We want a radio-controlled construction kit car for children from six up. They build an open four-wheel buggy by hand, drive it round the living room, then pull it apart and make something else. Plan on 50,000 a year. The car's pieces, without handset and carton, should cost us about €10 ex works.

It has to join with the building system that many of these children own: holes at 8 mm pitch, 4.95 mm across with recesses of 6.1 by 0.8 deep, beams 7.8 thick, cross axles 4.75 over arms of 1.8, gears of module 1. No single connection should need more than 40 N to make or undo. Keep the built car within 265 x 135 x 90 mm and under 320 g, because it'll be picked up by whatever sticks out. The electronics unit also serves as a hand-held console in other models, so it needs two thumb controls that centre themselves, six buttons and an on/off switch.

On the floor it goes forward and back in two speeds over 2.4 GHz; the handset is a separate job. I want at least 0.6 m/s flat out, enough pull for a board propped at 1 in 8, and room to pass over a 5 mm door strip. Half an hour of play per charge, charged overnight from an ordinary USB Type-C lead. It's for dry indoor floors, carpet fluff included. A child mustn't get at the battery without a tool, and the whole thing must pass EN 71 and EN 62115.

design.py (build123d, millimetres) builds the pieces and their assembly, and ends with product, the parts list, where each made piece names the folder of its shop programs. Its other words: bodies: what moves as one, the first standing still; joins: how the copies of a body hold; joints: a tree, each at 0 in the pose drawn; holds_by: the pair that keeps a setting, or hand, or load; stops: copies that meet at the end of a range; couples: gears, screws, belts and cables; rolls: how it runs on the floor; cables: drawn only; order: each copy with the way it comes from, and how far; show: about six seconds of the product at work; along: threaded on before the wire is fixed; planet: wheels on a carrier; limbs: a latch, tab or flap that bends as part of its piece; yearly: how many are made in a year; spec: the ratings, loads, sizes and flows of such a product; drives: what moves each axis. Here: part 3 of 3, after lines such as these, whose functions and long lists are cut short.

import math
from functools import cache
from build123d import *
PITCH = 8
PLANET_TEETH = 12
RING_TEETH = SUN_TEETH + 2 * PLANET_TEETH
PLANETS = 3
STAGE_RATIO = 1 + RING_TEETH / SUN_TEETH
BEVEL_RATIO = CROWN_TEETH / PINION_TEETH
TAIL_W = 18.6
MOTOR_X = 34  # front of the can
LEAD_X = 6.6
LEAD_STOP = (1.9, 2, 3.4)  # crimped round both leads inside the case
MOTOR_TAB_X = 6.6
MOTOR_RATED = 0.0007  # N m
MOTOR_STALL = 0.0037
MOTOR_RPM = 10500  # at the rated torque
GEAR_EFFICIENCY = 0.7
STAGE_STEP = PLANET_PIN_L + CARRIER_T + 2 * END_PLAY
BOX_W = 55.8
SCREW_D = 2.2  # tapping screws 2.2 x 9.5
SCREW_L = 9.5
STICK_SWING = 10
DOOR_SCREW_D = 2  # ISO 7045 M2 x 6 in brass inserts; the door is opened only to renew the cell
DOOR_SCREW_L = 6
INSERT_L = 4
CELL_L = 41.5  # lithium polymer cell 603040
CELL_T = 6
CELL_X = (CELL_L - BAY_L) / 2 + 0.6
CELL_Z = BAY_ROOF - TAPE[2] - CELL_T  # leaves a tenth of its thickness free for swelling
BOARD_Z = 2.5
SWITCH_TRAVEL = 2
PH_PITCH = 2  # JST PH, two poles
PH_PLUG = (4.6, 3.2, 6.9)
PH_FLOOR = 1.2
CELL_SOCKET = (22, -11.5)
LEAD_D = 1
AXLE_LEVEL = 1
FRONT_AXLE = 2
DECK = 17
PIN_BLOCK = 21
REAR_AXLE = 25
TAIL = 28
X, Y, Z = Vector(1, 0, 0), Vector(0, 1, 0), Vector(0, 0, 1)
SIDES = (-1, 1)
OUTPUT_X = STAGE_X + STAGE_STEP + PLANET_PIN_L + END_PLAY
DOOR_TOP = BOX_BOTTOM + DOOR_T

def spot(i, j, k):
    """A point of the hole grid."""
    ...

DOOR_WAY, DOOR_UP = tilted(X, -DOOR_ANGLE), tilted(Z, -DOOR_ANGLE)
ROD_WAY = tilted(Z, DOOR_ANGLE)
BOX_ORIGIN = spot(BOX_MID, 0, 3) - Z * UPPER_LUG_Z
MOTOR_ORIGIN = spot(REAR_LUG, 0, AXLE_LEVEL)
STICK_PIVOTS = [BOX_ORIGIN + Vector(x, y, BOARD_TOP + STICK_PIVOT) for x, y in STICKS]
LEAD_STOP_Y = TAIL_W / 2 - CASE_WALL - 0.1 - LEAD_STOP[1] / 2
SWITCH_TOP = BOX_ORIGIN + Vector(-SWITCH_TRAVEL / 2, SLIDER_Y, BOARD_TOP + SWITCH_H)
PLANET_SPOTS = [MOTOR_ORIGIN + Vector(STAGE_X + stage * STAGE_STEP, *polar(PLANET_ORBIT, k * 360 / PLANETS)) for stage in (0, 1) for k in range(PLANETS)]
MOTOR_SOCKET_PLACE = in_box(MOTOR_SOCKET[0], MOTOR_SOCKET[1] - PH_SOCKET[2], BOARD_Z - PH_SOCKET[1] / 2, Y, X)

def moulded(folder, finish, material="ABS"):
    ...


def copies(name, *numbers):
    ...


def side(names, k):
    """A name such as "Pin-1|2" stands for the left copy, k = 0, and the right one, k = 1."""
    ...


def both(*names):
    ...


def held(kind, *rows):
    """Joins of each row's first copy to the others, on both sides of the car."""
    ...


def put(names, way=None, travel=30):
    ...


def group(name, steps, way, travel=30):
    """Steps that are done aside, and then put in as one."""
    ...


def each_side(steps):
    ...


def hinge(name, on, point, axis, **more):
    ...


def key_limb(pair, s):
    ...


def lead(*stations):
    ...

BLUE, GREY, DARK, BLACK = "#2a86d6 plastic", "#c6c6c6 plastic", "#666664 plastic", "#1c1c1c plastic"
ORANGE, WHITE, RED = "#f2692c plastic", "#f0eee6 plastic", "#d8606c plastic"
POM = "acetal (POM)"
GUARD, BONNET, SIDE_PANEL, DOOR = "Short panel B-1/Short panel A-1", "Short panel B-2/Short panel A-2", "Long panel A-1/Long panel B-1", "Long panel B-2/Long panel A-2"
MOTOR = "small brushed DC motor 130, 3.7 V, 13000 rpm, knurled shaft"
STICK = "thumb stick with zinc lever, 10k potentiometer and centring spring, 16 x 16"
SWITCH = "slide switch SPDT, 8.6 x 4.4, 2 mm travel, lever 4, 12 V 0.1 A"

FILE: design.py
TOTAL_RATIO = STAGE_RATIO ** 2 * BEVEL_RATIO
PLANET_NAMES = [f"planet {n + 1}" for n in range(2 * PLANETS)]
CARRIERS = ["sun carrier"] * PLANETS + ["drive shaft"] * PLANETS

motor_steps = [
    put("Motor nose-1"), put("Output carrier-1", -X), put("Ring gear-1", -X), put(copies("Planet gear", 4, 5, 6), -X),
    put("Sun carrier-1", -X), put(copies("Planet gear", 1, 2, 3), -X),
    *group("rotor", [put(["Motor-1", "Motor shaft-1"]), put("Motor pinion-1", X), put("Motor capacitor-1", -X)], -X),
    put("Lower motor case-1", -Z), put("Lead stop-1", Z), put("Upper motor case-1", Z), put(copies("Screw", 9, 10), -Z)]
box_steps = [
    put("Lower shell-1"), put(both("Door insert-1|2"), -Z),
    *group("receiver", [put("Receiver board-1"), put(["Stick unit-1", "Stick lever-1"], Z), put(["Stick unit-2", "Stick lever-2"], Z), put(["Power switch-1", "Switch lever-1"], Z), put("Charge socket-1", Z),
                        put(["Cell socket-1", "Motor socket-1"], -Z)], Z),
    put(copies("Screw", 1, 2, 3, 4), Z), put(["Stick cap-1", "Stick cap-2", "Slider-1"], Z),
    *group("lid", [put("Upper shell-1"), put(copies("Key pair", 1, 2, 3), -Z)], Z, 40),
    put(copies("Screw", 5, 6, 7, 8), -Z), put("Cell tape-1", -Z), put(["Cell-1", "Plug-1"], -Z),
    put(both("Screw retainer-1|2"), -Z), put("Battery door-1", -Z), put(both("Door screw-1|2"), -Z)]
final_drive_steps = [
    put("Frame-2"), put("Bevel gear-1", Z), put("Rear axle-1", Y, 110), put("Bush-3", -Y, 40), put("Bush-4", Y, 40),
    {"put": ["Bevel pinion-1"], "path": [[-PITCH / 2, 0, 0], [0, 0, 30]]}, put("Half bush-1", Z), put("Drive axle-1", -X, 50),
    put(both("Grey axle pin-1|2", "Pin-3|4"), Z), put(both("Bush-5|6"), Z),
    put(copies("Grey pin", 1, 2), -Z), put("Bevel cover-1", -Z), put(copies("Grey pin", 3, 4), Z), put("Bevel cover-2", Z)]
nose_steps = [
    put("Frame-1"), put(both("Long pin-1|2"), Z), put("Beam 7-1", Z), put(both("Pin-1|2"), Z),
    *each_side(lambda n, out, hand: group(f"{hand} axle carrier", [put(n("Cross block 3-1|2")), put(n(["Black axle pin-1|2", "Black axle pin-3|4"]), Z), put(n("Beam 5-1|2"), Z)], Z)),
    put("Beam 5-3", Z), put(both("Long pin-3|4"), Z), put("Beam 5-4", Z)]
tail_steps = [
    put("Beam 5-5"), put(both("Axle pin-1|2"), Z), put(both("Angle connector-1|2"), Z), put(both("Axle 3-3|4"), ROD_WAY), put("Axle 6-1", Y, 50),
    *each_side(lambda n, out, hand: [put(n("Half bush-2|3"), out), put(n("End connector-3|4"), out)])]
canopy_steps = [
    put("Beam 5-7"), put("Straight connector-1", X), put([*both("Long pin-7|8"), "Long pin-9"], X), put("Straight connector-2", X), put(both(SIDE_PANEL), X),
    *each_side(lambda n, out, hand: [put(n("Axle 3-5|6"), out), put(n("Bush-8|9"), out)]),
    *each_side(lambda n, out, hand: group(f"{hand} door", [put(n(DOOR)), put(n("Axle pin-11|12"), -out), put(n("End connector-5|6"), -out),
                                                         put(n("Axle pin-13|14"), -DOOR_WAY), put(n("Angle connector-3|4"), -DOOR_WAY)], -X, 60)),
    *group("bonnet", [put("Grey beam 3-1"), put(both("Long pin-10|11"), -Y), put(side(BONNET, 0), -Y), put(side(BONNET, 1), Y), put(both("Grey axle pin-3|4"), X)], -X)]
deck_steps = [
    put("Beam 5-6"), put(both("Pin-13|14"), -Z), put(both("Pin-15|16"), Z), put("T beam-1", Z), put("Blue axle 3-1", Z),
    put("Bush-7", -Z), put("Spare wheel gear-1", Z)]


def flank_steps(n, out, hand):
    mudguard = [put(n("Elbow connector-1|2")), put(n("Axle pin-9|10"), Z), put(n(GUARD), Z)]
    flank = [put(n("Side beam-1|2")), put(n(["Axle pin-3|4", "Axle pin-5|6", "Pin-7|8", "Pin-9|10"]), -out), put(n("Cross block 3-3|4"), -out), put(n("L beam-1|2"), -out),
             put(n(["Axle pin-7|8", "Pin-11|12"]), out), *group(f"{hand} mudguard", mudguard, out)]
    return [put(n("Pin-5|6"), X, 10), put(n("Cross block 2-1|2"), X, 10), put(n("Blue axle 2-1|2"), out), *group(f"{hand} flank", flank, out, 60)]


def wheel_steps(n, out, hand):
    front = [put(n("Rim-1|2")), put(n("Tyre-1|2"), out), put(n("Headed axle-3|4"), out, 40)]
    rear = [put(n("Rim-3|4")), put(n("Tyre-3|4"), out)]
    return [*group(f"{hand} front wheel", front, out, 40), {"put": [n("Bush-1|2")], "path": [list(out * -11), [0, 0, -30]]},
            *group(f"{hand} rear wheel", rear, out, 40), put(n("End connector-1|2"), out)]


def cell_lead(s):
    plug_end = BOX_ORIGIN + Vector(CELL_SOCKET[0], CELL_SOCKET[1] + s * PH_PITCH / 2, BOARD_Z - PH_FLOOR - PH_PLUG[2])
    start = BOX_ORIGIN + Vector(CELL_X + CELL_L / 2, -s * 1.5, CELL_Z + CELL_T / 2)
    bend = BOX_ORIGIN + Vector(CELL_SOCKET[0] - s * LEAD_D * 0.7, CELL_SOCKET[1] / 2, DOOR_TOP + LEAD_D)
    return lead((start, X), (bend, -Y), (plug_end, Z))


def motor_lead(s):
    apart = Z * s * (LEAD_D / 2 + 0.05)
    tab = MOTOR_ORIGIN + Vector(LEAD_X, 1.5, s * MOTOR_TAB_X)
    stop, notch, corner = (MOTOR_ORIGIN + Vector(LEAD_X, y, 0) + apart for y in (LEAD_STOP_Y - LEAD_STOP[1] / 2, TAIL_W / 2 + 1, BOX_W / 2))
    plug_end = Plane(MOTOR_SOCKET_PLACE).from_local_coords((-s * PH_PITCH / 2, 0, PH_FLOOR + PH_PLUG[2]))
    return lead((tab, -s * Z), (stop, Y), (notch, Y), (corner + Z * 2, Y), (plug_end + Vector(PITCH, 4.5 + s / 2, -1) + apart, -X), (plug_end, -Y))


product = {
    "name": "Radio-controlled construction kit toy car",
    "yearly": 50000,
    "pieces": {
        "Lower shell": moulded("lower_shell", GREY),
        "Upper shell": moulded("upper_shell", GREY),
        "Battery door": moulded("battery_door", GREY),
        "Stick cap": moulded("stick_cap", ORANGE),
        "Key pair": moulded("key_pair", ORANGE),
        "Slider": moulded("slider", ORANGE),
        "Receiver board": {"folder": "receiver_board", "material": "FR4", "finish": "green"},
        "Upper motor case": moulded("upper_motor_case", GREY),
        "Lower motor case": moulded("lower_motor_case", GREY),
        "Motor nose": moulded("motor_nose", DARK, POM),
        "Motor pinion": moulded("motor_pinion", WHITE, POM),
        "Ring gear": moulded("ring_gear", WHITE, POM),
        "Planet gear": moulded("planet_gear", WHITE, "PA6"),
        "Sun carrier": moulded("sun_carrier", WHITE, POM),
        "Output carrier": moulded("output_carrier", ORANGE, "PA6"),
        "Frame": moulded("frame", GREY),
        "Beam 7": moulded("beam_7", BLUE),
        "Beam 5": moulded("beam_5", BLACK),
        "Beam 3": moulded("beam_3", BLACK),
        "Grey beam 3": moulded("beam_3", GREY),
        "L beam": moulded("l_beam", BLUE),
        "T beam": moulded("t_beam", GREY),
        "Side beam": moulded("side_beam", BLUE),
        "Cross block 3": moulded("cross_block_3", GREY),
        "Cross block 2": moulded("cross_block_2", GREY),
        "Pin block": moulded("pin_block", BLACK, POM),
        "End connector": moulded("end_connector", GREY),
        "Straight connector": moulded("straight_connector", GREY),
        "Angle connector": moulded("angle_connector", GREY),
        "Elbow connector": moulded("elbow_connector", GREY),
        "Bevel cover": moulded("bevel_cover", GREY),
        "Bush": moulded("bush", GREY),
        "Half bush": moulded("half_bush", GREY),
        "Pin": moulded("pin", BLACK, POM),
        "Grey pin": moulded("pin", GREY, POM),
        "Long pin": moulded("long_pin", BLUE, POM),
        "Black long pin": moulded("long_pin", BLACK, POM),
        "Axle pin": moulded("axle_pin", BLUE, POM),
        "Black axle pin": moulded("axle_pin", BLACK, POM),
        "Grey axle pin": moulded("axle_pin", GREY, POM),
        "Blue axle 2": moulded("axle_2", BLUE, POM),
        "Red axle 2": moulded("axle_2", RED, POM),
        "Axle 3": moulded("axle_3", GREY, POM),
        "Blue axle 3": moulded("axle_3", BLUE, POM),
        "Axle 6": moulded("axle_6", GREY, POM),
        "Headed axle": moulded("headed_axle", DARK, POM),
        "Drive axle": {"folder": "drive_axle", "material": "aluminium 6063-T6", "finish": "aluminium"},
        "Rear axle": {"folder": "rear_axle", "material": "aluminium 6063-T6", "finish": "aluminium"},
        "Steering wheel gear": moulded("steering_wheel_gear", BLACK, POM),
        "Spare wheel gear": moulded("spare_wheel_gear", BLACK, POM),
        "Bevel pinion": moulded("bevel_pinion", GREY, "PA6"),
        "Bevel gear": moulded("bevel_gear", BLACK, POM),
        "Rim": moulded("rim", BLACK),
        "Tyre": moulded("tyre", "black rubber", "TPE"),
        "Short panel A": moulded("short_panel_a", BLUE),
        "Short panel B": moulded("short_panel_b", BLUE),
        "Long panel A": moulded("long_panel_a", BLUE),
        "Long panel B": moulded("long_panel_b", BLUE),
        "Screw": {"bought": f"TAPPING {SCREW_D}x{SCREW_L}"},
        "Door screw": {"bought": f"ISO7045 M{DOOR_SCREW_D}x{DOOR_SCREW_L}"},
        "Door insert": {"bought": f"INSERT M{DOOR_SCREW_D}x{INSERT_L}"},
        "Screw retainer": {"bought": "nylon retaining washer for M2, 4 x 0.4", "material": "PA66", "finish": "white plastic", "grams": 0.01},
        "Motor": {"bought": MOTOR, "material": "steel", "finish": "zinc steel", "grams": 16.6},
        "Motor shaft": {"bought": MOTOR, "material": "steel", "finish": "steel", "grams": 0.27},
        "Motor capacitor": {"bought": "ceramic disc suppression capacitor 100 nF 50 V", "material": "ceramic, tinned copper leads", "finish": "ochre paint", "grams": 0.1},
        "Cell": {"bought": "lithium polymer pouch cell 603040, 3.7 V, 0.7 Ah, with protection board and leads", "material": "foil pouch, lithium polymer", "finish": "silver foil", "grams": 15.4},
        "Cell tape": {"bought": "double-sided foam tape 30 x 20 x 0.5", "material": "foam", "finish": "white foam", "grams": 0.05},
        "Lead stop": {"bought": "brass crimp band for two leads of 1 mm", "material": "brass", "finish": "brass", "grams": 0.07},
        "Stick unit": {"bought": STICK, "material": "zinc steel", "finish": "zinc steel", "grams": 3.5},
        "Stick lever": {"bought": STICK, "material": "zinc", "finish": "zinc", "grams": 2.1},
        "Power switch": {"bought": SWITCH, "material": "zinc steel", "finish": "zinc steel", "grams": 0.37},
        "Switch lever": {"bought": SWITCH, "material": "pom", "finish": "black plastic", "grams": 0.04},
        "Cell socket": {"bought": "JST PH socket B2B-PH-K, 2 poles, 2 A", "material": "PA66, tinned brass pins", "finish": "white plastic", "grams": 0.15},
        "Motor socket": {"bought": "JST PH socket S2B-PH-K, side entry, 2 poles, 2 A", "material": "PA66, tinned brass pins", "finish": "white plastic", "grams": 0.2},
        "Charge socket": {"bought": "USB Type-C receptacle USB4125, 6 pins, power only, 5 V 3 A", "material": "stainless steel shell, LCP", "finish": "stainless steel", "grams": 0.45},
        "Plug": {"bought": "JST PH plug PHR-2, keyed, 2 A", "material": "PA66", "finish": "white plastic", "grams": 0.1},
    },
    "bodies": {
        "chassis": [],
        "left front wheel": ["Rim-1", "Tyre-1", "Headed axle-3", "Bush-1"],
        "right front wheel": ["Rim-2", "Tyre-2", "Headed axle-4", "Bush-2"],
        "rear axle": ["Rear axle-1", "Bevel gear-1", *copies("Bush", 3, 4), *both("Rim-3|4", "Tyre-3|4", "End connector-1|2")],
        "drive shaft": ["Drive axle-1", "Bevel pinion-1", "Half bush-1", "Output carrier-1"],
        "sun carrier": ["Sun carrier-1"],
        "motor rotor": ["Motor shaft-1", "Motor pinion-1"],
        **{name: [f"Planet gear-{n + 1}"] for n, name in enumerate(PLANET_NAMES)},
        "tail axle": ["Axle 6-1", *both("Half bush-2|3", "End connector-3|4")],
        "spare wheel": ["Blue axle 3-1", "Bush-7", "Spare wheel gear-1"],
        "front stick": ["Stick lever-1", "Stick cap-1", "Red axle 2-1", "Steering wheel gear-1"],
        "rear stick": ["Stick lever-2", "Stick cap-2"],
        "power slider": ["Switch lever-1", "Slider-1"],
    },
    "joins": [
        # A pin's lip has a ramp, so that a hand pulls it out again; its ribs keep it from turning.
        *held("snap",
              ["Long pin-1|2", "Frame-1", "Beam 5-1|2"], ["Pin-1|2", "Beam 7-1", "Beam 5-3"], ["Long pin-3|4", "Beam 5-3", BONNET],
              ["Beam 5-1|2", "Black axle pin-1|2", "Black axle pin-3|4"],
              ["Pin block-1", "Motor nose-1", "Frame-2"], ["Black long pin-1|2", "Beam 3-1", "Beam 3-2"], ["Grey axle pin-1|2", "Frame-2"],
              ["Pin-3|4", "Frame-2", "Beam 5-5"], ["Axle pin-1|2", "Beam 5-5"],
              ["Bevel cover-1|2", "Grey pin-1|3", "Grey pin-2|4"], ["Frame-2", "Grey pin-1|2", "Grey pin-3|4"],
              ["Long pin-5|6", "Upper shell-1", SIDE_PANEL], ["Pin-5|6", "Upper shell-1", "Cross block 2-1|2"],
              ["Side beam-1|2", "Axle pin-3|4", "Axle pin-5|6", "Pin-7|8", "Pin-9|10"], ["L beam-1|2", "Pin-7|8", "Pin-9|10", "Axle pin-7|8", "Pin-11|12"],
              [GUARD, "Axle pin-9|10", "Pin-11|12"], ["Pin-13|14", "Cross block 3-3|4", "Beam 5-6"], ["Pin-15|16", "Beam 5-6", "T beam-1"],
              ["Long pin-7|8", SIDE_PANEL, "End connector-5|6"], ["Long pin-9", "Straight connector-2", "Beam 5-7"],
              [DOOR, "Axle pin-11|12", "Axle pin-13|14"], [BONNET, "Grey axle pin-3|4", "Long pin-10", "Long pin-11"],
              ["Plug-1", "Cell socket-1"], ["Plug-2", "Motor socket-1"]),
        *held("snap", ["Rim-1|2", "Tyre-1|2"], ["Rim-3|4", "Tyre-3|4"]),  # a tyre is stretched over its rim's ridge and grips by its tension
        # A cross axle drives by its arms; along its length two ribs hold it by friction, and a hand slides it out.
        *held("press",
              ["Cross block 3-1|2", "Black axle pin-1|2", "Black axle pin-3|4"], ["Headed axle-1|2", "Lower shell-1"], ["Headed axle-3|4", "Rim-1|2", "Bush-1|2"],
              ["Axle 3-1|2", "Upper motor case-1"], ["Motor shaft-1", "Motor pinion-1"], ["Drive axle-1", "Output carrier-1", "Half bush-1", "Bevel pinion-1"],
              ["Rear axle-1", "Bevel gear-1", "Bush-3|4", "Rim-3|4", "End connector-1|2"], ["Grey axle pin-1|2", "Bush-5|6"],
              ["Angle connector-1|2", "Axle pin-1|2", "Axle 3-3|4"], ["Axle 6-1", "Half bush-2|3", "End connector-3|4"],
              ["Blue axle 2-1|2", "Cross block 2-1|2", "Side beam-1|2"], ["Cross block 3-3|4", "Axle pin-3|4", "Axle pin-5|6"], ["Elbow connector-1|2", "Axle pin-7|8", "Axle pin-9|10"],
              ["Blue axle 3-1", "Bush-7", "Spare wheel gear-1"], ["Axle 3-5|6", "Straight connector-2", "Bush-8|9"], ["End connector-5|6", "Axle pin-11|12"],
              ["Angle connector-3|4", "Axle pin-13|14", "Grey axle pin-3|4"], ["Red axle 2-1", "Stick cap-1", "Steering wheel gear-1"], ["Stick lever-1|2", "Stick cap-1|2"]),
        # The middle of a long pin has no lip: its friction ribs hold what sits there.
        *held("press",
              ["Long pin-1|2", "Beam 7-1"], ["Long pin-3|4", "Beam 5-4"], ["Long pin-5|6", "Beam 7-2"], ["Long pin-7|8", "Beam 5-7"],
              ["Long pin-9", "Straight connector-1"], ["Long pin-10|11", "Grey beam 3-1"], ["Black long pin-1|2", "Pin block-1"]),
        *held("press", ["Door insert-1|2", "Lower shell-1"]),  # set in hot, their knurl isn't drawn
        *held("glue", ["Upper shell-1", *copies("Key pair", 1, 2, 3)], ["Cell tape-1", "Cell-1", "Lower shell-1"]),  # solvent cement; the tape's own adhesive
        *held("solder", ["Receiver board-1", "Stick unit-1|2", "Power switch-1", "Cell socket-1", "Motor socket-1", "Charge socket-1"], ["Motor-1", "Motor capacitor-1"]),
    ],
    "joints": [
        hinge("left front wheel", "chassis", spot(FRONT_AXLE, -3, AXLE_LEVEL), -Y),
        hinge("right front wheel", "chassis", spot(FRONT_AXLE, 3, AXLE_LEVEL), -Y),
        hinge("rear axle", "chassis", spot(REAR_AXLE, 0, AXLE_LEVEL), -Y),
        hinge("drive shaft", "chassis", spot(PIN_BLOCK, 0, AXLE_LEVEL), X),
        hinge("sun carrier", "chassis", MOTOR_ORIGIN + X * (OUTPUT_X - STAGE_STEP), X),
        hinge("motor rotor", "chassis", MOTOR_ORIGIN + X * MOTOR_X, X),
        *[hinge(name, carrier, p, X) for name, carrier, p in zip(PLANET_NAMES, CARRIERS, PLANET_SPOTS)],
        hinge("tail axle", "chassis", spot(TAIL, 0, 4), Y),
        hinge("spare wheel", "chassis", spot(DECK + 2, 0, 6), Z),
        # A stick doesn't stay set: the spring in its unit centres it
        *[hinge(name, "chassis", p, Y, range=[-STICK_SWING, STICK_SWING], holds_by=[f"Stick unit-{n}", f"Stick lever-{n}"]) for n, name, p in zip((1, 2), ("front stick", "rear stick"), STICK_PIVOTS)],
        {"name": "power slider", "type": "slide", "on": "chassis", "moves": "power slider", "at": list(SWITCH_TOP), "axis": list(X), "range": [0, SWITCH_TRAVEL], "holds_by": ["Power switch-1", "Switch lever-1"]},
    ],
    "limbs": [key_limb(n, s) for n in (1, 2, 3) for s in SIDES],  # the last of a key's range is its tact switch's travel, which isn't drawn
    "stops": [
        *[{"joint": name, "at": s * STICK_SWING, "between": [f"Stick lever-{n}", f"Stick unit-{n}"]} for n, name in ((1, "front stick"), (2, "rear stick")) for s in SIDES],
        *[{"joint": "power slider", "at": end, "between": ["Switch lever-1", "Power switch-1"]} for end in (0, SWITCH_TRAVEL)],
    ],
    "couples": [
        {"follows": "drive shaft", "drive": "rear axle", "ratio": BEVEL_RATIO, "between": ["Bevel pinion-1", "Bevel gear-1"]},
        {"follows": "sun carrier", "drive": "drive shaft", "ratio": STAGE_RATIO, "between": ["Sun carrier-1", "Planet gear-4"], "planet": True},
        {"follows": "motor rotor", "drive": "sun carrier", "ratio": STAGE_RATIO, "between": ["Motor pinion-1", "Planet gear-1"], "planet": True},
        *[{"follows": name, "drive": carrier, "ratio": -RING_TEETH / PLANET_TEETH, "between": [f"Planet gear-{n + 1}", "Ring gear-1"], "planet": True} for n, (name, carrier) in enumerate(zip(PLANET_NAMES, CARRIERS))],
    ],
    # One motor turns the solid rear axle both ways; nothing steers.
    "drives": [{"joint": "rear axle", "by": ["Motor-1", "Motor shaft-1"], "rated": round(MOTOR_RATED * TOTAL_RATIO * GEAR_EFFICIENCY, 3),
                "peak": round(MOTOR_STALL * TOTAL_RATIO * GEAR_EFFICIENCY, 3), "speed": round(MOTOR_RPM * 6 / TOTAL_RATIO)}],
    "rolls": {"along": list(-X), "wheels": [["left front wheel", "Tyre-1"], ["right front wheel", "Tyre-2"], ["rear axle", "Tyre-3"], ["rear axle", "Tyre-4"]], "driven_by": "rear axle"},
    # Rails: VBAT, 3.7 V from the cell through its plug and a 0.75 A polyfuse, 0.5 A running and 2 A at most; VM, the same behind the MOSFET
    # that the power switch turns on; 3 V, 30 mA, from the regulator on VM, for controller, radio, sticks and keys, which sit on the board;
    # VBUS, 5 V and 0.22 A from the charge socket, for the charger on VBAT. VBUS also turns VM off, so the car can't run on its lead.
    # The motor hangs on the bridge driver U4 by the red and black leads in the motor socket. U4 brakes, limits the current to 2 A and shuts down when hot;
    # the controller reads its shunt and cuts the drive after a second over 0.9 A, which is a stall. The power switch cuts VM and so the drive.
    # The handset, the USB lead and the controller's program are left out
    "cables": [{"d": LEAD_D, "finish": finish, "through": way(s)} for way in (cell_lead, motor_lead) for s, finish in zip(SIDES, ("black pvc", "red pvc"))],
    "order": [
        *box_steps,
        *group("motor module", motor_steps, X), put(both("Axle 3-1|2"), Z), put("Plug-2", Y, 15),
        *group("pin block", [put("Beam 3-1"), put(both("Black long pin-1|2"), Z), put("Pin block-1", Z), put("Beam 3-2", Z)], X),
        *group("final drive", final_drive_steps, X, 40), *group("tail", tail_steps, Z),
        *group("nose", nose_steps, -X), put(both("Headed axle-1|2"), Z, 40),
        put(both("Long pin-5|6"), Z), put("Beam 7-2", Z), *each_side(flank_steps),
        *group("canopy", canopy_steps, Z, 50), *group("deck", deck_steps, Z, 40),
        put("Red axle 2-1", Z), put("Steering wheel gear-1", Z), *each_side(wheel_steps),
    ],
    "show": [
        {"move": {"power slider": SWITCH_TRAVEL}, "seconds": 0.4},
        {"move": {"front stick": -STICK_SWING}, "seconds": 0.4},
        {"move": {"rear axle": 720}, "seconds": 2.6, "steady": True},
        {"move": {"front stick": STICK_SWING, "rear stick": STICK_SWING}, "seconds": 0.5},
        {"move": {"rear axle": 0}, "seconds": 1.4, "steady": True},
        {"move": {"front stick": 0, "rear stick": 0}, "seconds": 0.5},
    ],
    "spec": {"grams": 266, "volts": 3.7, "watts": 1.8, "run_hours": 0.5, "use": "toy"},
}
